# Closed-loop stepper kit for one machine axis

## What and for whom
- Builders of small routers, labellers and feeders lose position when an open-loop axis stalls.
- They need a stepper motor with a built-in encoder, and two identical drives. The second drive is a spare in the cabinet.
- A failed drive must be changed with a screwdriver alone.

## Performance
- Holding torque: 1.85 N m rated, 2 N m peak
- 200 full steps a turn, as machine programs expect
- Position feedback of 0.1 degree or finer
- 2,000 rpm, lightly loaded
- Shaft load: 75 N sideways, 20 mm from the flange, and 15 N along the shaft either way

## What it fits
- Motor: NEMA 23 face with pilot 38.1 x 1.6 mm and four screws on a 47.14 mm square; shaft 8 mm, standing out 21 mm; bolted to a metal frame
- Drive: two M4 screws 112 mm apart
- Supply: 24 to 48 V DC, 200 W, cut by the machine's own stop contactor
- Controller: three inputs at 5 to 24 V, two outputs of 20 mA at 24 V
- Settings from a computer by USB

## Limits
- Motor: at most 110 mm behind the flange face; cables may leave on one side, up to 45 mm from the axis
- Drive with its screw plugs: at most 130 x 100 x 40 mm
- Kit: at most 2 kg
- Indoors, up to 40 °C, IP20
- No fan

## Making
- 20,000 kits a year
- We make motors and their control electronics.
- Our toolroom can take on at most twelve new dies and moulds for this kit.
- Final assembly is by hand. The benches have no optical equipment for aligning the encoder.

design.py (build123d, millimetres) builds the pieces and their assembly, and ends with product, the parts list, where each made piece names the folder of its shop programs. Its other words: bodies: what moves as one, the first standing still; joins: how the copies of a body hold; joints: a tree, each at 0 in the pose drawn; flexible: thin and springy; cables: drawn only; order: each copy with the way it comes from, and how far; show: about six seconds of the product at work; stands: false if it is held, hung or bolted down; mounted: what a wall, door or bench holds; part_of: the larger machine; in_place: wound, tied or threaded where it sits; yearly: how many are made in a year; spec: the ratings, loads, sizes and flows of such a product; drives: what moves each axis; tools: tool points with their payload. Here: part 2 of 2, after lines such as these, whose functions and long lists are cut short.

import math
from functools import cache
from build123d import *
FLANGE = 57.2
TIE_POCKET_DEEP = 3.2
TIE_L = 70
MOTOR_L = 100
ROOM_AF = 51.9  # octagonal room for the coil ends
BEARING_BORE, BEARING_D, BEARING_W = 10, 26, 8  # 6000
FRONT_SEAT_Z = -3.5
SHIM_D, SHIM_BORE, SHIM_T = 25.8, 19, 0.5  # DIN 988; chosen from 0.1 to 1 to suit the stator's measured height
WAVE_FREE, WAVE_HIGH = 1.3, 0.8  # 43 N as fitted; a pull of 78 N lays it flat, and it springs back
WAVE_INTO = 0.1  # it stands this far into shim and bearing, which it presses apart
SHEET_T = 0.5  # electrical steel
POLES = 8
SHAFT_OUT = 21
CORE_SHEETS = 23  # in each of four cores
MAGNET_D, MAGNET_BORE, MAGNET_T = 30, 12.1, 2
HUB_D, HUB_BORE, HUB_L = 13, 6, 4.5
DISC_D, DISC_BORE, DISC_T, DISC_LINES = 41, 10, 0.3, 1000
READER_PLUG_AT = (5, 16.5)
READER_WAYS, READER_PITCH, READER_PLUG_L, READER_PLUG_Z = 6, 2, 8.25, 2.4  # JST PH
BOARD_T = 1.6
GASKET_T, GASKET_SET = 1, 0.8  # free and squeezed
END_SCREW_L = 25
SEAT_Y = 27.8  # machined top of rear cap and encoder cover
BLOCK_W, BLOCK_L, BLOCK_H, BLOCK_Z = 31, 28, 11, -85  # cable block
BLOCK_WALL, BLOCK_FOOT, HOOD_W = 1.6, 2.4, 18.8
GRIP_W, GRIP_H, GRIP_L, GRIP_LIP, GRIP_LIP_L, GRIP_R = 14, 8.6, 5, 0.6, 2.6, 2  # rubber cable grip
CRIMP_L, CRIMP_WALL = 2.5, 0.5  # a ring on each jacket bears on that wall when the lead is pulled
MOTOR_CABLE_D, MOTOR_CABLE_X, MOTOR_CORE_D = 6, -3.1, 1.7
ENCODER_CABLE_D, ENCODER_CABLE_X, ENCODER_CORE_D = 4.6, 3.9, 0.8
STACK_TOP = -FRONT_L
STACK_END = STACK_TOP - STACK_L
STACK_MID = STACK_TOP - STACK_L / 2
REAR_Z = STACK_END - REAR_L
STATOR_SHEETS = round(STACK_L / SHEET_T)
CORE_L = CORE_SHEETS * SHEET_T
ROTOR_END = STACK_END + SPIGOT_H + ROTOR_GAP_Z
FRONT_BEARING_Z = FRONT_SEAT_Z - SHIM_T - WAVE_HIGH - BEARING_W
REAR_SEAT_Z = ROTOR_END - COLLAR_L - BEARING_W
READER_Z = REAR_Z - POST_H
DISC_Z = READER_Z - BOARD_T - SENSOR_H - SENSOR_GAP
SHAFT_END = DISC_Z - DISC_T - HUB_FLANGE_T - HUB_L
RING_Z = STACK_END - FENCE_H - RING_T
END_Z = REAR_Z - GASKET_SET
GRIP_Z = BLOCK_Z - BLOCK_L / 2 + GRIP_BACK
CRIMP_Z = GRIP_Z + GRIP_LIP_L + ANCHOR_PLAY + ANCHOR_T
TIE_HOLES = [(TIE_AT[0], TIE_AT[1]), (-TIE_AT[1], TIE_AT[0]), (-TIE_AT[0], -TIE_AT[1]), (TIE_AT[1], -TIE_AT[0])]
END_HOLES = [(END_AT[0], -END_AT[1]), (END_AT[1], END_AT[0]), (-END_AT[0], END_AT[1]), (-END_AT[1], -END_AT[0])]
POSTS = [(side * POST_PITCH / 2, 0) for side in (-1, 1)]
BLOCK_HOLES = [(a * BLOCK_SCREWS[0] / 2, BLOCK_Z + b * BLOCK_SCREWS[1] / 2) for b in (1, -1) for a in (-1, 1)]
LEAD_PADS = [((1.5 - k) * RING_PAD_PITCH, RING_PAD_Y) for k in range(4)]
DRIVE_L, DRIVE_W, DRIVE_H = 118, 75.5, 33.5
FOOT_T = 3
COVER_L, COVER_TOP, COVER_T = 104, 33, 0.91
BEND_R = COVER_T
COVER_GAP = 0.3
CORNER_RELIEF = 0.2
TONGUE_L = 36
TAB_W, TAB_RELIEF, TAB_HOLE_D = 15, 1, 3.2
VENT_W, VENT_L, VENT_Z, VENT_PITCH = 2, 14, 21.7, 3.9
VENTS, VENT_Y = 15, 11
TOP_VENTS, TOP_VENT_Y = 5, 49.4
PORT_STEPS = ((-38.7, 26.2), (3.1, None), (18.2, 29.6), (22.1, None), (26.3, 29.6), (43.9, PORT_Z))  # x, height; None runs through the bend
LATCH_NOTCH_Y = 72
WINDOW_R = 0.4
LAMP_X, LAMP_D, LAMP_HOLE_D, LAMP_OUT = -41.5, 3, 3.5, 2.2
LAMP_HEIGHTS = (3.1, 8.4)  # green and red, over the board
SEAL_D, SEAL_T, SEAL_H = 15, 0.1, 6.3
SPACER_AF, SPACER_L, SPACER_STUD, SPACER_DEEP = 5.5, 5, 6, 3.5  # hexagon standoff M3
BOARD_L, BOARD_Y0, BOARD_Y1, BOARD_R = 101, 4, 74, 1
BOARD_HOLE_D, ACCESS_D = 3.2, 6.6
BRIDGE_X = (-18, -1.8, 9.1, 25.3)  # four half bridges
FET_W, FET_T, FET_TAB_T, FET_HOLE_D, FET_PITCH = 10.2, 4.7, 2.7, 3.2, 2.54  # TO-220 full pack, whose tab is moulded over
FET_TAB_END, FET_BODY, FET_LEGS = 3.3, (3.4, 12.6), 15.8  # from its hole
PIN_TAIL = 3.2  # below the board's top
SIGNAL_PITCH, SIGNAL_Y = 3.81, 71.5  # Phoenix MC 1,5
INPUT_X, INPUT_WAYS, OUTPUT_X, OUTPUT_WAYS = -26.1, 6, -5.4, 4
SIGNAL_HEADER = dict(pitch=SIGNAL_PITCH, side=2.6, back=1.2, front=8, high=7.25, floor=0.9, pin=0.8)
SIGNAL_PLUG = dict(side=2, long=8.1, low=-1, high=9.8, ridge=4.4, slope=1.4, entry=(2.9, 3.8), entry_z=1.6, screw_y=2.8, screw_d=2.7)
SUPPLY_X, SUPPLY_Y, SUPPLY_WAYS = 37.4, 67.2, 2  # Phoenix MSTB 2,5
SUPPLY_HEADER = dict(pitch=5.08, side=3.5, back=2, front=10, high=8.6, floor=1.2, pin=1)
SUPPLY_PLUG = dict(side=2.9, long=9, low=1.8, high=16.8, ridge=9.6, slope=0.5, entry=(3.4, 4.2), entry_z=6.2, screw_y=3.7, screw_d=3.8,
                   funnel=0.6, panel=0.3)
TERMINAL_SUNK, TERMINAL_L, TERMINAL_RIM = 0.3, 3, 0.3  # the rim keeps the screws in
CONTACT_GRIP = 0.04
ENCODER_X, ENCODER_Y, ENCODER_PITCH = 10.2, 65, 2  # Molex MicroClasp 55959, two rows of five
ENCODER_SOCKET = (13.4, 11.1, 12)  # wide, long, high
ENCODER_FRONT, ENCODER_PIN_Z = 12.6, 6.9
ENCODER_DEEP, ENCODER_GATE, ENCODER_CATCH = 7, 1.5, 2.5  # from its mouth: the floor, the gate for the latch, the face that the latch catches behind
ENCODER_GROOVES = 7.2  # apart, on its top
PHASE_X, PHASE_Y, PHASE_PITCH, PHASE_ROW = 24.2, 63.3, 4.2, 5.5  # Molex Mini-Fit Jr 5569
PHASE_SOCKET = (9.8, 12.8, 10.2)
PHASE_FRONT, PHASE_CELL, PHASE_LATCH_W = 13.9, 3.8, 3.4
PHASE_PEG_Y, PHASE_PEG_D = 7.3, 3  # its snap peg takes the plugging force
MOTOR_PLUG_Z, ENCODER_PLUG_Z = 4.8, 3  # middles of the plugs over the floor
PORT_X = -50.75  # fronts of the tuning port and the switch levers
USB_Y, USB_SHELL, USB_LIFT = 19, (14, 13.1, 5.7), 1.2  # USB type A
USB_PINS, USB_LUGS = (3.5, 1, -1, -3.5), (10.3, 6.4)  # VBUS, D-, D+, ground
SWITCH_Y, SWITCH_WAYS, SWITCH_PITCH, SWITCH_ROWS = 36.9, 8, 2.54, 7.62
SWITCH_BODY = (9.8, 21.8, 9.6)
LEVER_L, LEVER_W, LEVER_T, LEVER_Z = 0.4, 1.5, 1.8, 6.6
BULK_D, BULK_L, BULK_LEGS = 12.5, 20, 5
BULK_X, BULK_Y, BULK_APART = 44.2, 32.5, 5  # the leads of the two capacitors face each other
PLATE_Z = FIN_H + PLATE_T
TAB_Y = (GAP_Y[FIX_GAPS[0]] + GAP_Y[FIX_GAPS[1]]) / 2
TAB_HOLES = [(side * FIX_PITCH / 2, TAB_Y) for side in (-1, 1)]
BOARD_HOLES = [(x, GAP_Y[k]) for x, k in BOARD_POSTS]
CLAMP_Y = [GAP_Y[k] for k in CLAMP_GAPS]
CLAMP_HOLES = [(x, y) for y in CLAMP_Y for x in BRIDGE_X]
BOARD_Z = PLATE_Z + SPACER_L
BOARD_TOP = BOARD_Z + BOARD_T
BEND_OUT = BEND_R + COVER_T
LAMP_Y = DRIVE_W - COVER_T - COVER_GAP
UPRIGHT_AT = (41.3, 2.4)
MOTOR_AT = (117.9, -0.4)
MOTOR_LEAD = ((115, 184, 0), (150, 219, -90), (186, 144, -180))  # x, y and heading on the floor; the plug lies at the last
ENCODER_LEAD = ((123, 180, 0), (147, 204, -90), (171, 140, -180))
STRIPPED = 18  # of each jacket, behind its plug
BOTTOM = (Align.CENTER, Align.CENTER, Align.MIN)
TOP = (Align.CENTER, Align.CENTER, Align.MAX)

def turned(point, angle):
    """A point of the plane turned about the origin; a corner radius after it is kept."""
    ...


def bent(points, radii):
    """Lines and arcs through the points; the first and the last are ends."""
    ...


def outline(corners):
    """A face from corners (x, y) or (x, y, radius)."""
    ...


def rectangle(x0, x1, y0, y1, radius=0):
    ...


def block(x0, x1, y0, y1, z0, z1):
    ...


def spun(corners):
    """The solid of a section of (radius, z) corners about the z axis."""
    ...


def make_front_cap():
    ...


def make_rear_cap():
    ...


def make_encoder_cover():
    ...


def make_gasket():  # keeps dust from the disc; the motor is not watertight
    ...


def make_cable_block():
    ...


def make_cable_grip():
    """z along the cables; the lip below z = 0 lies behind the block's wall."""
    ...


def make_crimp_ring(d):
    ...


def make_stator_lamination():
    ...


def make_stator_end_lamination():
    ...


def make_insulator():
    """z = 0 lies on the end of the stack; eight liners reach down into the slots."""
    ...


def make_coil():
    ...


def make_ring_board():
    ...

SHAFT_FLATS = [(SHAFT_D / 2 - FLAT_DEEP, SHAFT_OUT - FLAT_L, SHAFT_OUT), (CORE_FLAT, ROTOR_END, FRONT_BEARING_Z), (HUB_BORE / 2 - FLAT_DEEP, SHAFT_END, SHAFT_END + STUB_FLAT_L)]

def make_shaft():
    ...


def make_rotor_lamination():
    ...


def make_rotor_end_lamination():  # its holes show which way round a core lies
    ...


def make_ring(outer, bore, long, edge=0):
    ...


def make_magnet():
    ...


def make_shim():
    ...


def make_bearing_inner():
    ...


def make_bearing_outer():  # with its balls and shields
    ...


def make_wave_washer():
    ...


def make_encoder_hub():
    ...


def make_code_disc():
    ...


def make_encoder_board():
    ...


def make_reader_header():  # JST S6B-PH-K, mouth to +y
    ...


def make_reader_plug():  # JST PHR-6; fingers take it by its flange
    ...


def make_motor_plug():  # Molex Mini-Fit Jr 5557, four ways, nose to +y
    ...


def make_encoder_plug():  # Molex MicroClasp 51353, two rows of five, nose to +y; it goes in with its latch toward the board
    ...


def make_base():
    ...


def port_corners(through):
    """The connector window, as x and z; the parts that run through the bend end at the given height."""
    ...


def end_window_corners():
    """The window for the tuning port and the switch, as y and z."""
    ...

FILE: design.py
def make_cover():
    end, t, top = COVER_L / 2, COVER_T, COVER_TOP
    back, hem = FOOT_T + COVER_GAP, PLATE_Z + COVER_GAP
    corner_x, corner_y = end - BEND_OUT - CORNER_RELIEF, DRIVE_W - BEND_OUT - CORNER_RELIEF
    with BuildPart() as cover:
        # Top and both end walls
        with BuildSketch(Plane.XZ.offset(-back)):
            half = [(end - t, top - t, BEND_R), (end - t, hem), (end, hem), (end, top, BEND_OUT)]
            add(outline(half + [(-x, *rest) for x, *rest in reversed(half)]))
        extrude(amount=-(DRIVE_W - t - COVER_GAP - back))
        add(block(-end, end, corner_y, DRIVE_W, top - BEND_OUT, top), mode=Mode.SUBTRACT)
        # Front wall, which laps over the end walls
        with BuildSketch(Plane.YZ):
            add(outline([(corner_y, top), (corner_y, top - t), (DRIVE_W - t, top - t, BEND_R), (DRIVE_W - t, hem), (DRIVE_W, hem), (DRIVE_W, top, BEND_OUT)]))
        extrude(amount=corner_x, both=True)
        add(block(-end, end, DRIVE_W - t, DRIVE_W, hem, top - BEND_OUT - CORNER_RELIEF))
        # Tongue, in the notch of the foot
        add(block(-TONGUE_L / 2, TONGUE_L / 2, COVER_GAP, back, top - t, top))
        # Screw tabs between relief slots
        root = PLATE_Z + BEND_OUT
        add(block(-end, end, TAB_Y - TAB_W / 2 - TAB_RELIEF, TAB_Y + TAB_W / 2 + TAB_RELIEF, PLATE_Z, root + CORNER_RELIEF), mode=Mode.SUBTRACT)
        with BuildSketch(Plane.XZ.offset(-TAB_Y)):
            add(outline([(end, root + 1), (end - t, root + 1), (end - t, PLATE_Z, BEND_OUT), (DRIVE_L / 2, PLATE_Z), (DRIVE_L / 2, PLATE_Z + t), (end, PLATE_Z + t, BEND_R)]))
            mirror(about=Plane.YZ)
        extrude(amount=TAB_W / 2, both=True)
        with Locations(*[(x, y, PLATE_Z + t) for x, y in TAB_HOLES]):
            Hole(TAB_HOLE_D / 2, t)
        # Vents and windows
        with BuildSketch(Plane.YZ.offset(end)):
            with Locations(*[(VENT_Y + k * VENT_PITCH, VENT_Z) for k in range(VENTS)]):
                SlotOverall(VENT_L, VENT_W, rotation=90)
        extrude(amount=-t, mode=Mode.SUBTRACT)
        with BuildSketch(Plane.YZ.offset(-end)):
            with Locations(*[(TOP_VENT_Y + k * VENT_PITCH, VENT_Z) for k in range(TOP_VENTS)]):
                SlotOverall(VENT_L, VENT_W, rotation=90)
            add(outline(end_window_corners()))
        extrude(amount=t, mode=Mode.SUBTRACT)
        with BuildSketch(Plane.XZ.offset(-DRIVE_W)):
            add(outline(port_corners(top + 1)))
            with Locations(*[(LAMP_X, BOARD_TOP + h) for h in LAMP_HEIGHTS]):
                Circle(LAMP_HOLE_D / 2)
        extrude(amount=BEND_OUT, mode=Mode.SUBTRACT)
        with BuildSketch(Plane.XY.offset(top)):
            add(outline(rectangle(PORT_STEPS[3][0], PORT_STEPS[4][0], LATCH_NOTCH_Y, DRIVE_W, WINDOW_R)))
        extrude(amount=-t, mode=Mode.SUBTRACT)
    return cover.part


def make_seal():
    with BuildPart() as seal:
        with BuildSketch():
            with Locations((0, SEAL_H - SEAL_D / 2)):
                Circle(SEAL_D / 2)
            split(bisect_by=Plane.XZ, keep=Keep.BOTTOM)
        extrude(amount=SEAL_T)
    return seal.part


def make_transistor():  # lies on a film of heat paste, with its legs bent up through the board
    with BuildPart() as fet:
        add(block(-FET_W / 2, FET_W / 2, -FET_TAB_END, FET_BODY[0], 0, FET_TAB_T))
        Hole(FET_HOLE_D / 2)
        add(block(-FET_W / 2, FET_W / 2, *FET_BODY, 0, FET_T))
        for x, y in FET_PINS:
            add(block(x - 0.4, x + 0.4, FET_BODY[1], y + 0.25, FET_TAB_T, FET_TAB_T + 0.5))
            add(block(x - 0.4, x + 0.4, y - 0.25, y + 0.25, FET_TAB_T, BOARD_TOP - PLATE_Z + 1))
    return fet.part


def make_spacer():
    with BuildPart() as spacer:
        with BuildSketch():
            RegularPolygon(SPACER_AF / 2, 6, major_radius=False, rotation=30)
        extrude(amount=SPACER_L)
        add(spun([(0, 0), (1.2, 0), (1.2, -0.75), (1.5, -0.75), (1.5, 0.3 - SPACER_STUD), (1.2, -SPACER_STUD), (0, -SPACER_STUD)]))
        with Locations((0, 0, SPACER_L)):
            Hole(1.5, SPACER_DEEP)
    return spacer.part


# ---- Drive: board and connectors. Each stands on z = 0, the board's top; pins are listed in the order of their numbers

def row(ways, pitch):
    return [(k - (ways - 1) / 2) * pitch for k in range(ways)]


FET_PINS = [(-x, FET_LEGS) for x in row(3, FET_PITCH)]  # gate, drain, source
ENCODER_PINS = [(x, y) for x in row(5, ENCODER_PITCH) for y in (0, -ENCODER_PITCH)]
PHASE_PINS = [(x, y) for y in (0, -PHASE_ROW) for x in row(2, PHASE_PITCH)]
LAMP_PINS = [(x, y) for y in (-2.9, -5.4) for x in row(2, 2.54)]
TUNING_PINS = [(USB_SHELL[0] - 1, y) for y in USB_PINS]
TUNING_LUGS = [(USB_LUGS[0], side * USB_LUGS[1]) for side in (-1, 1)]
SWITCH_PINS = [(LEVER_L + SWITCH_BODY[0] / 2 + side * SWITCH_ROWS / 2, side * y) for side in (1, -1) for y in row(SWITCH_WAYS, SWITCH_PITCH)]
BULK_PINS = [(x, 0) for x in row(2, BULK_LEGS)]
# Leaded parts on the drive board: x, y, turn, pins, hole
LEADED = {
    "inputs": (INPUT_X, SIGNAL_Y, 0, [(x, 0) for x in row(INPUT_WAYS, SIGNAL_PITCH)], 1.2),
    "outputs": (OUTPUT_X, SIGNAL_Y, 0, [(x, 0) for x in row(OUTPUT_WAYS, SIGNAL_PITCH)], 1.2),
    "encoder": (ENCODER_X, ENCODER_Y, 0, ENCODER_PINS, 0.8),
    "phases": (PHASE_X, PHASE_Y, 0, PHASE_PINS, 1.8),
    "phase peg": (PHASE_X, PHASE_Y, 0, [(0, PHASE_PEG_Y)], PHASE_PEG_D),
    "supply": (SUPPLY_X, SUPPLY_Y, 0, [(x, 0) for x in row(SUPPLY_WAYS, SUPPLY_HEADER["pitch"])], 1.5),
    "lamps": (LAMP_X, LAMP_Y, 0, LAMP_PINS, 0.8),
    "tuning": (PORT_X, USB_Y, 0, TUNING_PINS, 0.9),
    "tuning lugs": (PORT_X, USB_Y, 0, TUNING_LUGS, 1.6),
    "switch": (PORT_X, SWITCH_Y, 0, SWITCH_PINS, 0.8),
    **{f"bulk {k}": (BULK_X, BULK_Y + side * BULK_APART / 2, turn, BULK_PINS, 0.9) for k, (side, turn) in enumerate(((1, 0), (-1, 180)))},
    **{f"{level} {k}": (x, y, turn, FET_PINS, 1.2) for level, y, turn in (("high", CLAMP_Y[0], 0), ("low", CLAMP_Y[1], 180)) for k, x in enumerate(BRIDGE_X)},
}


def pin_places(part):
    x, y, turn, pins, _ = LEADED[part]
    return [(x + u, y + v) for u, v in (turned(p, turn) for p in pins)]


def make_drive_board():
    with BuildPart() as board:
        with BuildSketch():
            add(outline(rectangle(-BOARD_L / 2, BOARD_L / 2, BOARD_Y0, BOARD_Y1, BOARD_R)))
            for places, d in [(BOARD_HOLES, BOARD_HOLE_D), (CLAMP_HOLES, ACCESS_D), *[(pin_places(part), LEADED[part][4]) for part in LEADED]]:
                with Locations(*places):
                    Circle(d / 2, mode=Mode.SUBTRACT)
        extrude(amount=BOARD_T)
    return board.part


def tails(pins, size, up=0.5):
    return [block(x - size / 2, x + size / 2, y - size / 2, y + size / 2, -PIN_TAIL, up) for x, y in pins]


def make_header(ways, pitch, side, back, front, high, floor, pin):
    half = (ways - 1) * pitch / 2 + side
    with BuildPart() as header:
        add(block(-half, half, -back, front, 0, high))
        add(block(0.7 - half, half - 0.7, 1, front, floor, high - floor), mode=Mode.SUBTRACT)
        add([block(x - pin / 2, x + pin / 2, 1, front - 1.5, (high - pin) / 2, (high + pin) / 2) for x in row(ways, pitch)])
        add(tails([(x, 0) for x in row(ways, pitch)], pin))
    return header.part


def make_plug(ways, header, side, long, low, high, ridge, slope, entry, entry_z, screw_y, screw_d, funnel=0, panel=0):
    """A screw plug, drawn as it sits in its header."""
    xs, front, pin = row(ways, header["pitch"]), header["front"], header["pin"] - CONTACT_GRIP
    half, nose, end = xs[-1] + side, xs[-1] + header["side"] - 0.72, front + long
    with BuildPart() as plug:
        with BuildSketch(Plane.YZ):
            add(outline([(front, low, 0.3), (end, low, 0.3), (end, ridge), (end - 0.4, ridge + 0.3), (end - slope, high, 0.3), (front, high, 0.3)]))
        extrude(amount=half, both=True)
        add(block(-nose, nose, 1.2, front + 1, header["floor"] + 0.02, header["high"] - header["floor"] - 0.02))
        for x in xs:
            wide, tall = entry[0] / 2 - funnel, entry[1] / 2 - funnel
            add([block(x - pin / 2, x + pin / 2, 1, front - 1, (header["high"] - pin) / 2, (header["high"] + pin) / 2),
                 block(x - wide, x + wide, front + 2, end, entry_z - tall, entry_z + tall),
                 block(x - screw_d / 3, x + screw_d / 3, end - slope - 1.8, end - slope - 0.9, high - 1.5, high)], mode=Mode.SUBTRACT)
        if funnel:
            with BuildSketch(Plane.XZ.offset(-end)):
                with Locations(*[(x, entry_z) for x in xs]):
                    Rectangle(*entry)
            extrude(amount=funnel / math.tan(math.radians(20)), taper=20, mode=Mode.SUBTRACT)
        if panel:
            # A sunk panel over each entry, and a step along the foot
            add([block(x - header["pitch"] / 2 + panel, x + header["pitch"] / 2 - panel, end - slope - panel, end, ridge + 0.3, high - 1.2) for x in xs], mode=Mode.SUBTRACT)
            add(block(-half, half, end - panel, end, low, low + 0.9), mode=Mode.SUBTRACT)
        with Locations(*[(x, front + screw_y, high) for x in xs]):
            Hole((screw_d - TERMINAL_RIM) / 2, TERMINAL_SUNK)
        with Locations(*[(x, front + screw_y, high - TERMINAL_SUNK) for x in xs]):
            Cylinder(screw_d / 2, TERMINAL_L, align=TOP, mode=Mode.SUBTRACT)
    return plug.part


def make_terminal_screw(d):
    with BuildPart() as screw:
        Cylinder(d / 2 - 0.02, TERMINAL_L, align=TOP)
        Box(d, 0.2 * d, 1.4, mode=Mode.SUBTRACT)
    return screw.part


def make_encoder_socket():
    (wide, long, high), front = ENCODER_SOCKET, ENCODER_FRONT
    half, back = wide / 2, front - long
    with BuildPart() as socket:
        add(block(-half, half, back, front, 1, 1 + high))
        add(block(-half, half, back, back + 6, 0, 1))
        add(block(1.1 - half, half - 1.1, front - ENCODER_DEEP, front, 2, high - 2), mode=Mode.SUBTRACT)
        add(block(-3.6, 3.6, front - ENCODER_GATE, front, 0, 3), mode=Mode.SUBTRACT)  # gate for the plug's latch
        add(block(-2.8, 2.8, front - ENCODER_CATCH - 1.7, front - ENCODER_CATCH, 0, 3), mode=Mode.SUBTRACT)  # window for its barb
        add([block(x - 0.4, x + 0.4, back, front - 2, high + 0.5, high + 1) for x in row(2, ENCODER_GROOVES)], mode=Mode.SUBTRACT)
        add(block(-half, half, front - 1.2, front, 4.4, high - 3), mode=Mode.SUBTRACT)
        add(block(-1.2, 1.2, front - 1.8, front - 0.8, high, high + 1), mode=Mode.SUBTRACT)
        for x, y in ENCODER_PINS:
            z = ENCODER_PIN_Z - ENCODER_PITCH / 2 - y
            add([block(x - 0.25, x + 0.25, y - 0.25, front - 2, z - 0.25, z + 0.25), *tails([(x, y)], 0.5, z)])
    return socket.part


def phase_cells(size, hand=1):
    """Four cells, two of them keyed by chamfers; the plug has the other hand, as it faces the socket."""
    h, c = size / 2, 0.9
    square, keyed = rectangle(-h, h, -h, h), [(c - h, -h), (h - c, -h), (h, c - h), (h, h), (-h, h), (-h, c - h)]
    return [Pos(x, z) * outline(keyed if hand * x * z > 0 else square) for x in row(2, PHASE_PITCH) for z in row(2, PHASE_PITCH)]


def make_motor_socket():
    (wide, long, high), front = PHASE_SOCKET, PHASE_FRONT
    with BuildPart() as socket:
        add(block(-wide / 2, wide / 2, front - long, front, 0, high))
        fillet(socket.edges().filter_by(Axis.Y), 0.5)
        with BuildSketch(Plane.XZ.offset(-front)):
            with Locations((0, high / 2 + 0.2)):
                add(phase_cells(PHASE_CELL))
        extrude(amount=10, mode=Mode.SUBTRACT)
        with BuildSketch(Plane.YZ):  # ramp for the plug's latch
            Polygon((front - 4, high), (front - 0.6, high), (front - 3, high + 1.4), (front - 4, high + 1.4), align=None)
        extrude(amount=PHASE_LATCH_W / 2, both=True)
        with Locations((0, PHASE_PEG_Y)):
            Cylinder(PHASE_PEG_D / 2 - 0.02, PIN_TAIL, align=TOP)
        for x, y in PHASE_PINS:
            z = high / 2 + 0.2 + (PHASE_PITCH if y else -PHASE_PITCH) / 2
            add([block(x - 0.55, x + 0.55, y - 0.55, front - 3, z - 0.55, z + 0.55), *tails([(x, y)], 1.1, z)])
    return socket.part


def make_lamp_holder():
    with BuildPart() as holder:
        add(block(-2.3, 2.3, -6.6, 0, 0, LAMP_HEIGHTS[1] + 2.4))
        with BuildSketch(Plane.XZ):
            with Locations(*[(0, h) for h in LAMP_HEIGHTS]):
                Circle(LAMP_D / 2)
        extrude(amount=2, mode=Mode.SUBTRACT)
        add(tails(LAMP_PINS, 0.5))
    return holder.part


def make_lamp():
    tip = DRIVE_W + LAMP_OUT - LAMP_Y
    with BuildPart() as lamp:
        add(spun([(0, -2), (LAMP_D / 2, -2), (LAMP_D / 2, tip, LAMP_D / 2 - 0.1), (0, tip)]))
    return lamp.part


def make_tuning_port():
    long, wide, high = USB_SHELL
    with BuildPart() as shell:
        with BuildSketch(Plane.YZ):
            with Locations((0, USB_LIFT + high / 2)):
                RectangleRounded(wide, high, 0.7)
                RectangleRounded(wide - 0.6, high - 0.6, 0.4, mode=Mode.SUBTRACT)
        extrude(amount=long - 2.5)
        add([block(x - 0.6, x + 0.6, y - 0.15, y + 0.15, -PIN_TAIL, USB_LIFT + 1) for x, y in TUNING_LUGS])
    return shell.part


def make_tuning_insert():
    long, wide, high = USB_SHELL
    with BuildPart() as insert:
        with BuildSketch(Plane.YZ.offset(long - 5)):
            with Locations((0, USB_LIFT + high / 2)):
                RectangleRounded(wide - 0.6, high - 0.6, 0.4)
        extrude(amount=5)
        add(block(long - 2.5, long, -5, 5, 0, USB_LIFT + 1))
        add(block(0.3, long - 4, -5.55, 5.55, USB_LIFT + high - 2.8, USB_LIFT + high - 0.95))
        add(tails(TUNING_PINS, 0.6))
    return insert.part


def make_switch():
    long, wide, high = SWITCH_BODY
    with BuildPart() as switch:
        add(block(LEVER_L, LEVER_L + long, -wide / 2, wide / 2, 0, high))
        add([block(0, LEVER_L + 2, y - LEVER_W / 2, y + LEVER_W / 2, LEVER_Z, high - 0.6) for y in row(SWITCH_WAYS, SWITCH_PITCH)], mode=Mode.SUBTRACT)
        add(tails(SWITCH_PINS, 0.5))
    return switch.part


def make_switch_lever():
    with BuildPart() as lever:
        add(block(0, LEVER_L + 2, -LEVER_W / 2, LEVER_W / 2, 0, LEVER_T))
        fillet(lever.edges().filter_by(Axis.Y).group_by(Axis.X)[0], 0.4)
    return lever.part


def make_bulk_capacitor():
    r = BULK_D / 2
    with BuildPart() as can:
        with Locations(Location((0, 2, r), (-90, 0, 0))):
            add(spun([(0, 0), (r, 0, 0.6), (r, 1.6), (r - 0.5, 2.4), (r, 3.2), (r, BULK_L, 0.8), (0, BULK_L)]))
        for x, _ in BULK_PINS:
            path = Wire(bent([(x, 2.5, r), (x, 0, r), (x, 0, -PIN_TAIL)], [1]))
            with BuildSketch(Plane(path @ 0, z_dir=path % 0)):
                Circle(0.3)
            sweep(path=path)
    return can.part


# ---- Standard fasteners

PAN_HEADS = {2.5: (5, 2.1), 3: (5.6, 2.4)}  # ISO 7045
WASHER_D, WASHER_T = 6, 0.5  # ISO 7092
LOCK_D, LOCK_T = 5.6, 1  # DIN 7980
SET_SCREW_L = 4
BOARD_SCREW_L, CLAMP_SCREW_L = 5, 8


def make_pan_screw(size, long):
    (head, high), r = PAN_HEADS[size], size / 2
    with BuildPart() as screw:
        add(spun([(0, -long), (0.76 * r, -long), (r, 0.24 * r - long), (r, 0), (head / 2, 0), (head / 2, high, 0.55 * high), (0, high)]))
        with BuildPart(mode=Mode.SUBTRACT):
            with Locations((0, 0, high)):
                Cone(0.2 * size, 0.54 * size, 0.7 * high, align=TOP)
            with BuildSketch():
                Rectangle(head, 0.22 * size)
                Rectangle(0.22 * size, head)
            extrude(amount=high, mode=Mode.INTERSECT)
    return screw.part


def make_washer_screw(long):  # M3 with a captive washer, ISO 10644
    with BuildPart() as screw:
        with Locations((0, 0, WASHER_T)):
            add(make_pan_screw(3, long))
        Cylinder(WASHER_D / 2, WASHER_T, align=BOTTOM)
    return screw.part


def make_set_screw():
    with BuildPart() as screw:
        add(spun([(0, -SET_SCREW_L), (1.14, -SET_SCREW_L), (1.5, 0.36 - SET_SCREW_L), (1.5, 0), (0, 0)]))
        with BuildSketch():
            RegularPolygon(0.75, 6, major_radius=False)
        extrude(amount=-1.5, mode=Mode.SUBTRACT)
    return screw.part


def make_washer():
    return make_ring(WASHER_D, 3.2, WASHER_T)


def make_lock_washer():
    with BuildPart() as washer:
        add(make_ring(LOCK_D, LOCK_D - 2 * LOCK_T, LOCK_T))
        with Locations(Location((LOCK_D / 2, 0, LOCK_T / 2), (30, 0, 0))):
            Box(LOCK_D / 2, 0.2, 4 * LOCK_T, mode=Mode.SUBTRACT)
    return washer.part


# ---- Places

MOTOR = Location((*MOTOR_AT, FLANGE / 2), (90, 0, 0))
DRIVES = [Location(Plane((DRIVE_H, DRIVE_L / 2, 0), x_dir=(0, -1, 0), z_dir=(-1, 0, 0))),
          Location(Plane((UPRIGHT_AT[0] + DRIVE_H, UPRIGHT_AT[1] + DRIVE_W, DRIVE_L / 2), x_dir=(0, 0, -1), z_dir=(-1, 0, 0)))]
MOTOR_FLOOR, ENCODER_FLOOR = ([Location((x, y, 0), (0, 0, turn)) for x, y, turn in places] for places in (MOTOR_LEAD, ENCODER_LEAD))
OVER = Rot(0, 180, 0)
CORE_Z = [ROTOR_END + k * CORE_L + (k + 1) // 2 * MAGNET_T for k in range(4)]
MAGNET_Z = [CORE_Z[k] + CORE_L for k in (0, 2)]
# The two middle cores are south poles, and lie turned over
CORES = [Pos(Z=z + CORE_L) * OVER if k in (1, 2) else Pos(Z=z) for k, z in enumerate(CORE_Z)]
BEARING_Z = [REAR_SEAT_Z, FRONT_BEARING_Z]


def in_motor(piece, *places):
    return [MOTOR * place * piece for place in places]


def in_drives(piece, *places):
    return [drive * place * piece for drive in DRIVES for place in places]


def on_board(part, z=BOARD_TOP):
    x, y, turn = LEADED[part][:3]
    return Location((x, y, z), (0, 0, turn))


def terminal_places(part, header, plug):
    """The screws of a plug, each left at an angle of its own."""
    return [Location((x, y + header["front"] + plug["screw_y"], BOARD_TOP + plug["high"] - TERMINAL_SUNK), (0, 0, 60 + 50 * k)) for k, (x, y) in enumerate(pin_places(part))]


if __name__ == "__main__":
    tab_z = PLATE_Z + COVER_T
    lamp, signal_screw = make_lamp(), make_terminal_screw(SIGNAL_PLUG["screw_d"])
    lamp_places = [on_board("lamps") * Location((0, 0, h), (-90, 0, 0)) for h in LAMP_HEIGHTS]
    assembly = Compound(children=[
        *in_motor(make_front_cap(), Pos()),  # Front cap
        *in_motor(make_stator_lamination(), *[Pos(Z=STACK_END + k * SHEET_T) for k in range(STATOR_SHEETS - 1)]),  # Stator lamination
        *in_motor(make_stator_end_lamination(), Pos(Z=STACK_TOP - SHEET_T)),  # Stator end lamination
        *in_motor(make_insulator(), Pos(Z=STACK_END) * OVER, Pos(Z=STACK_TOP)),  # Insulator
        *in_motor(make_coil(), *[Location((0, 0, STACK_MID), (0, 0, k * 360 / POLES)) for k in range(POLES)]),  # Coil
        *in_motor(make_ring_board(), Pos(Z=RING_Z)),  # Ring board
        *in_motor(make_rear_cap(), Pos()),  # Rear cap
        *in_motor(make_pan_screw(3, TIE_L), *[Pos(x, y, -TIE_POCKET_DEEP) for x, y in TIE_HOLES]),  # Tie screw
        *in_motor(make_shaft(), Pos()),  # Shaft
        *in_motor(make_rotor_lamination(), *[core * Pos(Z=k * SHEET_T) for core in CORES for k in range(CORE_SHEETS - 1)]),  # Rotor lamination
        *in_motor(make_rotor_end_lamination(), *[core * Pos(Z=CORE_L - SHEET_T) for core in CORES]),  # Rotor end lamination
        *in_motor(make_magnet(), *[Pos(Z=z) for z in MAGNET_Z]),  # Magnet
        *in_motor(make_bearing_inner(), *[Pos(Z=z) for z in BEARING_Z]),  # Bearing inner ring
        *in_motor(make_bearing_outer(), *[Pos(Z=z) for z in BEARING_Z]),  # Bearing outer ring
        *in_motor(make_shim(), Pos(Z=FRONT_SEAT_Z - SHIM_T)),  # Shim
        *in_motor(make_wave_washer(), Pos(Z=FRONT_BEARING_Z + BEARING_W - WAVE_INTO)),  # Wave washer
        *in_motor(make_encoder_hub(), Pos(Z=SHAFT_END)),  # Encoder hub
        *in_motor(make_set_screw(), Location((0, -SHAFT_FLATS[2][0] - SET_SCREW_L, SHAFT_END + HUB_L / 2), (90, 0, 0))),  # Set screw
        *in_motor(make_code_disc(), Pos(Z=DISC_Z - DISC_T)),  # Code disc
        *in_motor(make_encoder_board(), Pos(Z=READER_Z) * OVER),  # Encoder board
        *in_motor(make_reader_header(), Pos(*READER_PLUG_AT, READER_Z)),  # Reader header
        *in_motor(make_reader_plug(), Pos(*READER_PLUG_AT, READER_Z)),  # Reader plug
        *in_motor(make_pan_screw(2.5, 6), *[Pos(x, y, READER_Z - BOARD_T) * OVER for x, y in POSTS]),  # Reader screw
        *in_motor(make_gasket(), Pos(Z=(REAR_Z + END_Z - GASKET_T) / 2)),  # Gasket
        *in_motor(make_encoder_cover(), Pos()),  # Encoder cover
        *in_motor(make_pan_screw(3, END_SCREW_L), *[Pos(x, y, -MOTOR_L) * OVER for x, y in END_HOLES]),  # End screw
        *in_motor(make_crimp_ring(MOTOR_CABLE_D), Pos(MOTOR_CABLE_X, SEAT_Y + GRIP_H / 2, CRIMP_Z)),  # Motor lead ring
        *in_motor(make_crimp_ring(ENCODER_CABLE_D), Pos(ENCODER_CABLE_X, SEAT_Y + GRIP_H / 2, CRIMP_Z)),  # Encoder lead ring
        *in_motor(make_cable_grip(), Pos(0, SEAT_Y, GRIP_Z) * OVER),  # Cable grip
        *in_motor(make_cable_block(), Location((0, SEAT_Y, BLOCK_Z), (-90, 0, 0))),  # Cable block
        *in_motor(make_pan_screw(2.5, 6), *[Location((x, SEAT_Y + BLOCK_FOOT, z), (-90, 0, 0)) for x, z in BLOCK_HOLES]),  # Block screw
        MOTOR_FLOOR[-1] * make_motor_plug(),  # Motor plug-1
        ENCODER_FLOOR[-1] * make_encoder_plug(),  # Encoder plug-1
        *in_drives(make_base(), Pos()),  # Base
        *in_drives(make_transistor(), *[on_board(f"{level} {k}", PLATE_Z) for level in ("high", "low") for k in range(4)]),  # Transistor
        *in_drives(make_washer_screw(CLAMP_SCREW_L), *[Pos(x, y, PLATE_Z + FET_TAB_T) for x, y in CLAMP_HOLES]),  # Clamp screw
        *in_drives(make_spacer(), *[Pos(x, y, PLATE_Z) for x, y in BOARD_HOLES]),  # Spacer
        *in_drives(make_drive_board(), Pos(Z=BOARD_Z)),  # Drive board
        *in_drives(make_washer_screw(BOARD_SCREW_L), *[Pos(x, y, BOARD_TOP) for x, y in BOARD_HOLES]),  # Board screw
        *in_drives(make_header(INPUT_WAYS, **SIGNAL_HEADER), on_board("inputs")),  # Input header
        *in_drives(make_header(OUTPUT_WAYS, **SIGNAL_HEADER), on_board("outputs")),  # Output header
        *in_drives(make_header(SUPPLY_WAYS, **SUPPLY_HEADER), on_board("supply")),  # Supply header
        *in_drives(make_plug(INPUT_WAYS, SIGNAL_HEADER, **SIGNAL_PLUG), on_board("inputs")),  # Input plug
        *in_drives(make_plug(OUTPUT_WAYS, SIGNAL_HEADER, **SIGNAL_PLUG), on_board("outputs")),  # Output plug
        *in_drives(make_plug(SUPPLY_WAYS, SUPPLY_HEADER, **SUPPLY_PLUG), on_board("supply")),  # Supply plug
        *in_drives(signal_screw, *terminal_places("inputs", SIGNAL_HEADER, SIGNAL_PLUG)),  # Input terminal
        *in_drives(signal_screw, *terminal_places("outputs", SIGNAL_HEADER, SIGNAL_PLUG)),  # Output terminal
        *in_drives(make_terminal_screw(SUPPLY_PLUG["screw_d"]), *terminal_places("supply", SUPPLY_HEADER, SUPPLY_PLUG)),  # Supply terminal
        *in_drives(make_encoder_socket(), on_board("encoder")),  # Encoder socket
        *in_drives(make_motor_socket(), on_board("phases")),  # Motor socket
        *in_drives(make_lamp_holder(), on_board("lamps")),  # Lamp holder
        *in_drives(lamp, lamp_places[0]),  # Power lamp
        *in_drives(lamp, lamp_places[1]),  # Alarm lamp
        *in_drives(make_tuning_port(), on_board("tuning")),  # Tuning port
        *in_drives(make_tuning_insert(), on_board("tuning")),  # Tuning insert
        *in_drives(make_switch(), on_board("switch")),  # Setting switch
        *in_drives(make_switch_lever(), *[on_board("switch") * Pos(0, y, LEVER_Z) for y in row(SWITCH_WAYS, SWITCH_PITCH)]),  # Switch lever
        *in_drives(make_bulk_capacitor(), on_board("bulk 0"), on_board("bulk 1")),  # Bulk capacitor
        *in_drives(make_cover(), Pos()),  # Cover
        *in_drives(make_washer(), *[Pos(x, y, tab_z) for x, y in TAB_HOLES]),  # Washer
        *in_drives(make_lock_washer(), *[Pos(x, y, tab_z + WASHER_T) for x, y in TAB_HOLES]),  # Lock washer
        *in_drives(make_pan_screw(3, 6), *[Pos(x, y, tab_z + WASHER_T + LOCK_T) for x, y in TAB_HOLES]),  # Cover screw
        *in_drives(make_seal(), Pos(0, COVER_GAP, COVER_TOP)),  # Inspection seal
    ])


def copies(piece, first, last=None):
    return [f"{piece}-{k}" for k in (range(first, last + 1) if last else range(1, first + 1))]


def motor_point(x, y, z):
    return [MOTOR_AT[0] + x, MOTOR_AT[1] - z, FLANGE / 2 + y]


def motor_way(x, y, z):
    return [x, -z, y]


def drive_way(n, x, y, z):
    return [round(v) for v in (Location((0, 0, 0), DRIVES[n - 1].orientation) * Pos(x, y, z)).position]


FRONT, REAR, UP, DOWN = motor_way(0, 0, 1), motor_way(0, 0, -1), motor_way(0, 1, 0), motor_way(0, -1, 0)
RED = "#c8162e anodised aluminium"
BLACK = "black plastic"
STEEL = "zinc steel"


def put(names, way=None, travel=20):
    return {"put": [names] if isinstance(names, str) else names, **({"from": way, "travel": travel} if way else {})}


def m3(male, z0, z1):
    return {"male": male, "d": 3, "pitch": 0.5, "from": [0, 0, z0], "to": [0, 0, z1]}


def of_drive(n, piece, count=1):
    return copies(piece, (n - 1) * count + 1, n * count)


def drive_joins(n):
    board, one = f"Drive board-{n}", lambda piece: f"{piece}-{n}"
    soldered = [*map(one, ("Input header", "Output header", "Supply header", "Encoder socket", "Motor socket", "Lamp holder", "Tuning port", "Tuning insert", "Setting switch")),
                *of_drive(n, "Bulk capacitor", 2), *of_drive(n, "Transistor", 8)]
    return [*[[part, board, "solder"] for part in soldered],
            *[[can, board, "glue"] for can in of_drive(n, "Bulk capacitor", 2)],  # a bead of silicone against shaking
            # The plugs hold by their sprung contacts and a detent, and pull off by hand
            *[[one(f"{port} plug"), one(f"{port} header"), "press"] for port in ("Input", "Output", "Supply")],
            [one("Inspection seal"), one("Cover"), "glue"]]


def drive_order(n):
    own, way = lambda piece, count=1: of_drive(n, piece, count), lambda *v: drive_way(n, *v)
    top = way(0, 0, 1)
    return [
        {"group": f"board {n}", "steps": [
            put(own("Drive board")),
            put(own("Transistor", 8), way(0, 0, -1)),  # soldered on a jig, whose pins hold them by their holes
            *[put(own(part), top) for part in ("Input header", "Output header", "Encoder socket", "Motor socket", "Supply header")],
            put(own("Bulk capacitor", 2), top),
            put(own("Lamp holder") + own("Power lamp") + own("Alarm lamp"), top),
            put(own("Tuning port") + own("Tuning insert"), top),
            put(own("Setting switch") + own("Switch lever", SWITCH_WAYS), top)]},
        {"group": f"drive {n}", "steps": [
            put(own("Base")),
            put(own("Spacer", len(BOARD_HOLES)), top, 30),
            put(f"@board {n}", top, 30),
            put(own("Board screw", len(BOARD_HOLES)), top, 30),
            put(own("Clamp screw", len(CLAMP_HOLES)), top, 30),
            put(own("Cover"), way(0, 1, 0), 85),
            put(own("Washer", 2), top, 30), put(own("Lock washer", 2), top, 30), put(own("Cover screw", 2), top, 30),
            put(own("Input plug") + own("Input terminal", INPUT_WAYS), way(0, 1, 0)),
            put(own("Output plug") + own("Output terminal", OUTPUT_WAYS), way(0, 1, 0)),
            put(own("Supply plug") + own("Supply terminal", SUPPLY_WAYS), way(0, 1, 0)),
            put(own("Inspection seal"), top, 5)]},
        put(f"@drive {n}", UP, 130)]

def pack(name, sheets, way):
    """The die stacks and locks the sheets, and counts them to the pack's height; no sheet is handled by itself."""
    return {"group": name, "steps": [put(sheets[0]), *[put(sheet, way, 5) for sheet in sheets[1:]]]}


def on_way(place, point, way):
    """A point of a cable and its direction there, both given in a placed piece."""
    here = (place * Pos(*point)).position
    return ["frame", list(here), list(((place * Pos(*point) * Pos(*way)).position - here).normalized())]


def lead(d, x, floor, plug_z, core_d, cores, cells, colours):
    """A jacket from inside the cable block to the floor. Each core comes from its terminal, runs in the jacket and ends in a cell of the plug."""
    y, start, plug = SEAT_Y + GRIP_H / 2, CRIMP_Z + CRIMP_L + 0.3, floor[-1]
    ring = 0.5 * d - 0.5 * core_d - 0.7
    spots = [turned((ring, 0), (k + 0.5) * 360 / len(cores)) for k in range(len(cores))]

    def run(u, v):
        return [*[on_way(MOTOR, (x + u, y + v, z), (0, 0, -1)) for z in (start, -MOTOR_L - 2)],
                *[on_way(place, (u, 0, d / 2 + v), (0, 1, 0)) for place in floor[:-1]], on_way(plug, (u, -STRIPPED, plug_z + v), (0, 1, 0))]

    return [{"d": d, "finish": "black rubber", "through": run(0, 0)},
            *[{"d": core_d, "finish": f"{colour} plastic", "through": [*[on_way(MOTOR, *point) for point in core], *run(*spot), on_way(plug, (u, 0, plug_z + v), (0, 1, 0))]}
              for core, spot, (u, v), colour in zip(cores, spots, cells, colours)]]


# Cores: where they start and which way they leave, and their cells in the plugs
LEAD_Z = RING_Z - MOTOR_CORE_D / 2
MOTOR_CORES = [[((x, y, LEAD_Z), (0, 1, 0)), ((x - 0.3 * (x - MOTOR_CABLE_X), y + rise, LEAD_Z - 7.4), (-0.08 * (x - MOTOR_CABLE_X), 0, -1))]
               for (x, y), rise in zip((LEAD_PADS[k] for k in (1, 3, 2, 0)), (9.4, 9.4, 7.4, 7.4))]
ENCODER_CORES = [[((READER_PLUG_AT[0] + row(READER_WAYS, READER_PITCH)[k], y, READER_Z + READER_PLUG_Z), (0, 1, 0)) for y in (READER_PLUG_AT[1] + READER_PLUG_L, ROOM_AF / 2)]
                 for k in (4, 1, 0, 2, 3, 5)]
MOTOR_CELLS = [turned((PHASE_PITCH / 2, PHASE_PITCH / 2), 90 * k) for k in range(4)]
ENCODER_CELLS = [(a * ENCODER_PITCH, b * ENCODER_PITCH / 2) for a, b in ((2, 1), (-1, -1), (-1, 1), (-2, 1), (-2, -1), (2, -1))]

STATOR = [*copies("Stator lamination", STATOR_SHEETS - 1), "Stator end lamination-1"]
PACKS = [[*copies("Rotor lamination", k * (CORE_SHEETS - 1) + 1, (k + 1) * (CORE_SHEETS - 1)), f"Rotor end lamination-{k + 1}"] for k in range(4)]
ROTOR_STACK = [*PACKS[0], "Magnet-1", *PACKS[1], *PACKS[2], "Magnet-2", *PACKS[3]]
COILS = copies("Coil", POLES)
BEARING = "BEARING 6000"
INPUT_PLUG, OUTPUT_PLUG = (f"screw terminal plug MC 1,5, {ways} ways, 3.81 mm, 160 V 8 A" for ways in (INPUT_WAYS, OUTPUT_WAYS))
SUPPLY_PLUG_NAME = "screw terminal plug MSTB 2,5, 2 ways, 5.08 mm, 250 V 12 A"
LAMPS = "two-level LED indicator 3 mm, red over green, 2 V 20 mA"
TUNING = "USB type A socket, right-angle"
WASHER_SCREW = "pan head screw with captive washer, cross recess, ISO 10644, M3 x {}"
SWITCH = "piano DIP switch, 8 ways, 2.54 mm, 24 V 25 mA"

product = {
    "name": "Closed-loop stepper kit: NEMA 23 hybrid motor with encoder, and two drives",
    "yearly": 20000,
    "pieces": {
        # The front cap is black wherever it isn't turned, its sides too; only flange face and pilot are bright
        "Front cap": {"folder": "front_cap", "material": "aluminium A380", "finish": "aluminium", "inside": "black paint"},
        "Rear cap": {"folder": "rear_cap", "material": "aluminium A380", "finish": "black paint"},
        "Encoder cover": {"folder": "encoder_cover", "material": "aluminium A380", "finish": "black paint"},
        # A sheet carries only its insulating coat; the paint goes on the outside of the finished pack
        "Stator lamination": {"folder": "stator_lamination", "material": "electrical steel M400-50A", "finish": "black paint"},
        "Stator end lamination": {"folder": "stator_end_lamination", "material": "electrical steel M400-50A", "finish": "black paint"},
        "Rotor lamination": {"folder": "rotor_lamination", "material": "electrical steel M400-50A", "finish": "bright steel"},
        "Rotor end lamination": {"folder": "rotor_end_lamination", "material": "electrical steel M400-50A", "finish": "bright steel"},
        # Glass-filled, for a winding of class B
        "Insulator": {"folder": "insulator", "material": "PA6-GF30", "finish": "white plastic"},
        # Enamelled, annealed wire: it bends round its pole and doesn't spring, and is rigid once varnished
        "Coil": {"folder": "coil", "material": "copper", "finish": "copper", "flexible": True},
        "Ring board": {"folder": "ring_board", "material": "FR4", "finish": "green"},
        "Shaft": {"folder": "shaft", "material": "stainless steel 303", "finish": "stainless steel"},
        "Encoder hub": {"folder": "encoder_hub", "material": "aluminium 6061-T6", "finish": "aluminium"},
        "Encoder board": {"folder": "encoder_board", "material": "FR4", "finish": "green"},
        "Gasket": {"folder": "gasket", "material": "rubber NBR", "finish": "black rubber"},
        "Cable block": {"folder": "cable_block", "material": "PA6-GF30", "finish": BLACK},
        "Cable grip": {"folder": "cable_grip", "material": "rubber NBR", "finish": "black rubber"},
        "Magnet": {"bought": "ring magnet 30 x 12 x 2, neodymium N48SH, oriented along its axis, supplied unmagnetised", "material": "neodymium magnet", "finish": "nickel", "grams": 8.8},
        "Bearing inner ring": {"bought": BEARING},
        "Bearing outer ring": {"bought": BEARING},
        "Shim": {"bought": "shim ring 19 x 26 x 0.5, steel, DIN 988", "material": "steel", "finish": "bright steel", "grams": 0.94},
        "Wave washer": {"bought": f"wave spring washer for bearing 6000, 25.6 x 21.4 x 0.4, free height {WAVE_FREE}, 43 N at {WAVE_HIGH}", "material": "spring steel", "finish": "bright steel",
                        "grams": 0.49, "flexible": True},
        "Code disc": {"bought": f"reflective code disc, {DISC_LINES} lines, {DISC_D} x {DISC_BORE} x {DISC_T}", "material": "stainless steel 304", "finish": "chrome", "grams": 2.9},
        "Reader header": {"bought": "header JST PH, 6 ways, side entry, through-hole, 100 V 2 A", "material": "PA6", "finish": "white plastic", "grams": 0.45},
        "Reader plug": {"bought": "crimp plug JST PH, 6 ways, 100 V 2 A", "material": "PA6", "finish": "white plastic", "grams": 0.4},
        "Motor lead ring": {"bought": f"crimp ring for a cable of {MOTOR_CABLE_D}, brass", "material": "brass", "finish": "brass", "grams": 0.22},
        "Encoder lead ring": {"bought": f"crimp ring for a cable of {ENCODER_CABLE_D}, brass", "material": "brass", "finish": "brass", "grams": 0.17},
        "Motor plug": {"bought": "crimp plug Mini-Fit Jr 5557, 4 ways, 600 V 9 A", "material": "PA6", "finish": "white plastic", "grams": 2.5},
        "Encoder plug": {"bought": "latching crimp plug MicroClasp 51353, 2 x 5 ways, 2.0 mm, 250 V 3 A", "material": "PA6", "finish": "white plastic", "grams": 0.9},
        "Tie screw": {"bought": f"long pan head screw, cross recess, DIN 7985, M3 x {TIE_L}", "material": "steel", "finish": STEEL, "grams": 4.2, "threads": [m3(True, 0, -TIE_L)]},
        "End screw": {"bought": f"ISO7045 M3x{END_SCREW_L}", "finish": "blackened steel"},
        "Reader screw": {"bought": "ISO7045 M2.5x6", "finish": STEEL},
        "Block screw": {"bought": "ISO7045 M2.5x6", "finish": "blackened steel"},
        "Set screw": {"bought": f"ISO4026 M3x{SET_SCREW_L}"},
        "Base": {"folder": "base", "material": "aluminium 6063-T6", "finish": RED},
        "Cover": {"folder": "cover", "material": "aluminium 5052-H32", "finish": RED},
        "Drive board": {"folder": "drive_board", "material": "FR4", "finish": "green"},
        "Transistor": {"bought": "MOSFET IRFI540N, TO-220 full pack, insulated to 2.5 kV, 100 V 20 A", "material": "copper and epoxy", "finish": BLACK, "grams": 2},
        "Bulk capacitor": {"bought": "electrolytic capacitor 470 uF 63 V, 12.5 x 20", "material": "aluminium", "finish": "#59607a plastic", "grams": 4},
        "Input header": {"bought": "terminal header MC 1,5, 6 ways, 3.81 mm, 160 V 8 A", "material": "PBT-GF30", "finish": BLACK, "grams": 1.7},
        "Output header": {"bought": "terminal header MC 1,5, 4 ways, 3.81 mm, 160 V 8 A", "material": "PBT-GF30", "finish": BLACK, "grams": 1.2},
        "Supply header": {"bought": "terminal header MSTBA 2,5, 2 ways, 5.08 mm, 250 V 12 A", "material": "PBT-GF30", "finish": BLACK, "grams": 1},
        "Input plug": {"bought": INPUT_PLUG, "material": "PA6", "finish": BLACK, "grams": 3.6},
        "Input terminal": {"bought": INPUT_PLUG, "material": "steel", "finish": STEEL, "grams": 0.13},
        "Output plug": {"bought": OUTPUT_PLUG, "material": "PA6", "finish": BLACK, "grams": 2.4},
        "Output terminal": {"bought": OUTPUT_PLUG, "material": "steel", "finish": STEEL, "grams": 0.13},
        "Supply plug": {"bought": SUPPLY_PLUG_NAME, "material": "PA6", "finish": BLACK, "grams": 2.9},
        "Supply terminal": {"bought": SUPPLY_PLUG_NAME, "material": "steel", "finish": STEEL, "grams": 0.25},
        "Encoder socket": {"bought": "header MicroClasp 55959, 2 x 5 ways, 2.0 mm, right-angle, 250 V 3 A", "material": "PA6", "finish": "#f4f0e6 plastic", "grams": 1.8},
        "Motor socket": {"bought": "header Mini-Fit Jr 5569-04A2, 4 ways, right-angle, with peg, 600 V 9 A", "material": "PA6", "finish": "#e8e8f0 plastic", "grams": 1.8},
        "Lamp holder": {"bought": LAMPS, "material": "PA6", "finish": BLACK, "grams": 0.4},
        "Power lamp": {"bought": LAMPS, "material": "epoxy", "finish": "#128a3c plastic", "grams": 0.05},
        "Alarm lamp": {"bought": LAMPS, "material": "epoxy", "finish": "#f01018 plastic", "grams": 0.05},
        "Tuning port": {"bought": TUNING, "material": "brass C260", "finish": "nickel", "grams": 1.1},
        "Tuning insert": {"bought": TUNING, "material": "PBT-GF30", "finish": "white plastic", "grams": 0.8},
        "Setting switch": {"bought": SWITCH, "material": "PBT-GF30", "finish": "#1668d8 plastic", "grams": 2.4},
        "Switch lever": {"bought": SWITCH, "material": "PBT-GF30", "finish": "white plastic", "grams": 0.02},
        "Spacer": {"bought": "male-female hexagon standoff M3 x 5 + 6, 5.5 across flats, brass", "material": "brass", "finish": "brass", "grams": 1.23,
                   "threads": [m3(True, -0.75, -SPACER_STUD), m3(False, SPACER_L, SPACER_L - SPACER_DEEP)]},
        "Board screw": {"bought": WASHER_SCREW.format(BOARD_SCREW_L), "material": "steel", "finish": STEEL, "grams": 0.75, "threads": [m3(True, 0, WASHER_T - BOARD_SCREW_L)]},
        "Clamp screw": {"bought": WASHER_SCREW.format(CLAMP_SCREW_L), "material": "steel", "finish": STEEL, "grams": 0.9, "threads": [m3(True, 0, WASHER_T - CLAMP_SCREW_L)]},
        "Cover screw": {"bought": "ISO7045 M3x6", "finish": "nickel"},
        "Washer": {"bought": "small washer M3, ISO 7092, 3.2 x 6 x 0.5", "material": "steel", "finish": "nickel", "grams": 0.08},
        "Lock washer": {"bought": "spring lock washer M3, DIN 7980, square section, 3.1 x 5.6 x 1", "material": "zinc steel", "finish": "nickel", "grams": 0.102},
        "Inspection seal": {"bought": "self-adhesive film seal, round, 15", "material": "PET", "finish": "#0cb04a plastic", "grams": 0.01},
    },
    "bodies": {"frame": ["Front cap-1"],
               "rotor": ["Shaft-1", *ROTOR_STACK, *copies("Bearing inner ring", 2), "Encoder hub-1", "Set screw-1", "Code disc-1"]},
    "joins": [*[[a, b, "glue"] for a, b in zip(STATOR, STATOR[1:])],  # impregnating varnish, besides the pegs
              *[[part, "Shaft-1", "glue"] for part in ROTOR_STACK],  # a comb lines the teeth up while the bond sets
              *[[ring, "Shaft-1", "press"] for ring in copies("Bearing inner ring", 2)],
              ["Insulator-1", STATOR[0], "glue"], ["Insulator-2", STATOR[-1], "glue"],  # impregnating varnish
              *[[coil, insulator, "glue"] for coil in COILS for insulator in copies("Insulator", 2)],  # impregnating varnish
              *[[coil, "Ring board-1", "solder"] for coil in COILS],
              ["Ring board-1", "Insulator-1", "glue"],  # impregnating varnish
              ["Code disc-1", "Encoder hub-1", "glue"],
              ["Reader header-1", "Encoder board-1", "solder"],
              ["Reader plug-1", "Reader header-1", "press"],  # sprung contacts and a friction lock
              # Every screw of the motor goes in with thread locker
              *[[screw, "Rear cap-1", "glue"] for screw in (*copies("Tie screw", 4), *copies("End screw", 4), *copies("Reader screw", 2), *copies("Block screw", 2))],
              *[[screw, "Encoder cover-1", "glue"] for screw in copies("Block screw", 3, 4)],
              ["Set screw-1", "Encoder hub-1", "glue"],
              *drive_joins(1), *drive_joins(2)],
    "joints": [{"name": "shaft", "type": "hinge", "on": "frame", "moves": "rotor", "at": motor_point(0, 0, 0), "axis": FRONT}],
    # Rated is the holding torque with 3.5 A in both phases, which is the bridges' 5 A peak; running gives less, and the top speed is reached only lightly loaded
    "drives": [{"joint": "shaft", "by": ["Coil-1", "Magnet-1"], "rated": 1.85, "peak": 2, "speed": 12000, "brake": False}],
    "tools": [{"on": "Shaft-1", "at": motor_point(0, 0, SHAFT_OUT - 1), "payload_kg": 7.6}],
    # Rails of each drive. Bus: 24 to 48 V, 5 A, at the supply plug; the stop contactor belongs to the machine, and the user wires the three screw plugs.
    # The bus has a fuse, a suppressor that blows it if the wires are swapped, and a chopper that burns braking energy from 54 V.
    # 12 V, 0.25 A from the step-down converter, for the gate drivers and the 5 V regulator; 5 V, 0.17 A for encoder, couplers and the 3.3 V regulator; 3.3 V, 0.07 A for the logic.
    # Motor: phases A and B, 5 A peak each, from two H bridges through the motor socket and the four-core lead to the ring board.
    # Encoder: 5 V, ground and channels A and B as pairs, from the reader plug through the six-core lead to the encoder socket and its line receiver.
    # Signals: three coupled inputs for 5 to 24 V, two coupled outputs for 20 mA at 24 V, and USB through a serial bridge.
    # Stop: the release input or an alarm turns all gate drivers off. There is no brake and no fan. The kit comes with its leads unplugged.
    "cables": [*lead(MOTOR_CABLE_D, MOTOR_CABLE_X, MOTOR_FLOOR, MOTOR_PLUG_Z, MOTOR_CORE_D, MOTOR_CORES, MOTOR_CELLS, ("green", "red", "blue", "black")),
               *lead(ENCODER_CABLE_D, ENCODER_CABLE_X, ENCODER_FLOOR, ENCODER_PLUG_Z, ENCODER_CORE_D, ENCODER_CORES, ENCODER_CELLS, ("red", "blue", "black", "yellow", "green", "white"))],
    "order": [
        pack("stator pack", STATOR, FRONT),
        *[pack(f"core {k + 1}", sheets, REAR if k in (1, 2) else FRONT) for k, sheets in enumerate(PACKS)],
        {"group": "stator", "steps": [
            put("@stator pack"),
            put("Insulator-1", REAR, 30), put("Insulator-2", FRONT, 30),
            *[{"put": [coil], "in_place": "wound"} for coil in COILS],
            put("Ring board-1", REAR, 10)]},  # then it is varnished, and its bore is honed
        {"group": "rotor", "steps": [
            put("Shaft-1"), *[put(part, FRONT, 90) for part in ("@core 1", "Magnet-1", "@core 2", "@core 3", "Magnet-2", "@core 4")],  # then the cores are ground and cleaned
            # Two opposed coils close round the bare rotor magnetise it, so that like poles meet in its middle
            put(["Bearing inner ring-1", "Bearing outer ring-1"], REAR, 35), put(["Bearing inner ring-2", "Bearing outer ring-2"], FRONT, 40)]},
        {"group": "code wheel", "steps": [put("Encoder hub-1"), put("Code disc-1", FRONT, 5)]},
        {"group": "reader", "steps": [put("Encoder board-1"), put("Reader header-1", FRONT, 10)]},
        put("Front cap-1"),
        put("Shim-1", REAR), put("Wave washer-1", REAR),
        put("@stator", REAR),
        put("@rotor", REAR, 100),  # through a tapered guide sleeve; a jig holds shaft and rear bearing against the magnets' pull
        put("Rear cap-1", REAR, 40),
        put(copies("Tie screw", 4), FRONT, 80),
        put("Gasket-1", REAR),
        put("@reader", REAR), put(copies("Reader screw", 2), REAR),
        put("@code wheel", REAR), put("Set screw-1", DOWN, 30),
        put("Reader plug-1", UP),
        put("Encoder cover-1", REAR, 25), put(copies("End screw", 4), REAR, 30),
        put(["Motor lead ring-1", "Encoder lead ring-1", "Motor plug-1", "Encoder plug-1"], UP),  # they come crimped on their leads
        put("Cable grip-1", UP), put("Cable block-1", UP), put(copies("Block screw", 4), UP),
        *drive_order(2), *drive_order(1)],
    "show": [{"light": True, "seconds": 0.5}, {"move": {"shaft": 90}, "seconds": 0.8}, {"move": {"shaft": 180}, "seconds": 0.8},
             {"move": {"shaft": 1080}, "seconds": 2, "steady": True}, {"move": {"shaft": 0}, "seconds": 2}],
    "stands": False,
    "mounted": ["Front cap-1", "Base-1", "Base-2"],
    "part_of": "machine axis with its control cabinet",
    # The mass is an estimate: a motor of 1.07 kg with 90 g of encoder, and two drives of 280 g. The load of 2 N m is the stalled shaft's
    "spec": {"grams": 1720, "volts": 48, "watts": 200, "ip": 20, "mates": [["Front cap-1", "NEMA 23"]],
             "loads": [{"on": "Shaft-1", "newtons": 75, "way": DOWN, "at": motor_point(0, 0, SHAFT_OUT - 1)}, {"joint": "shaft", "newton_metres": 2}]},
}
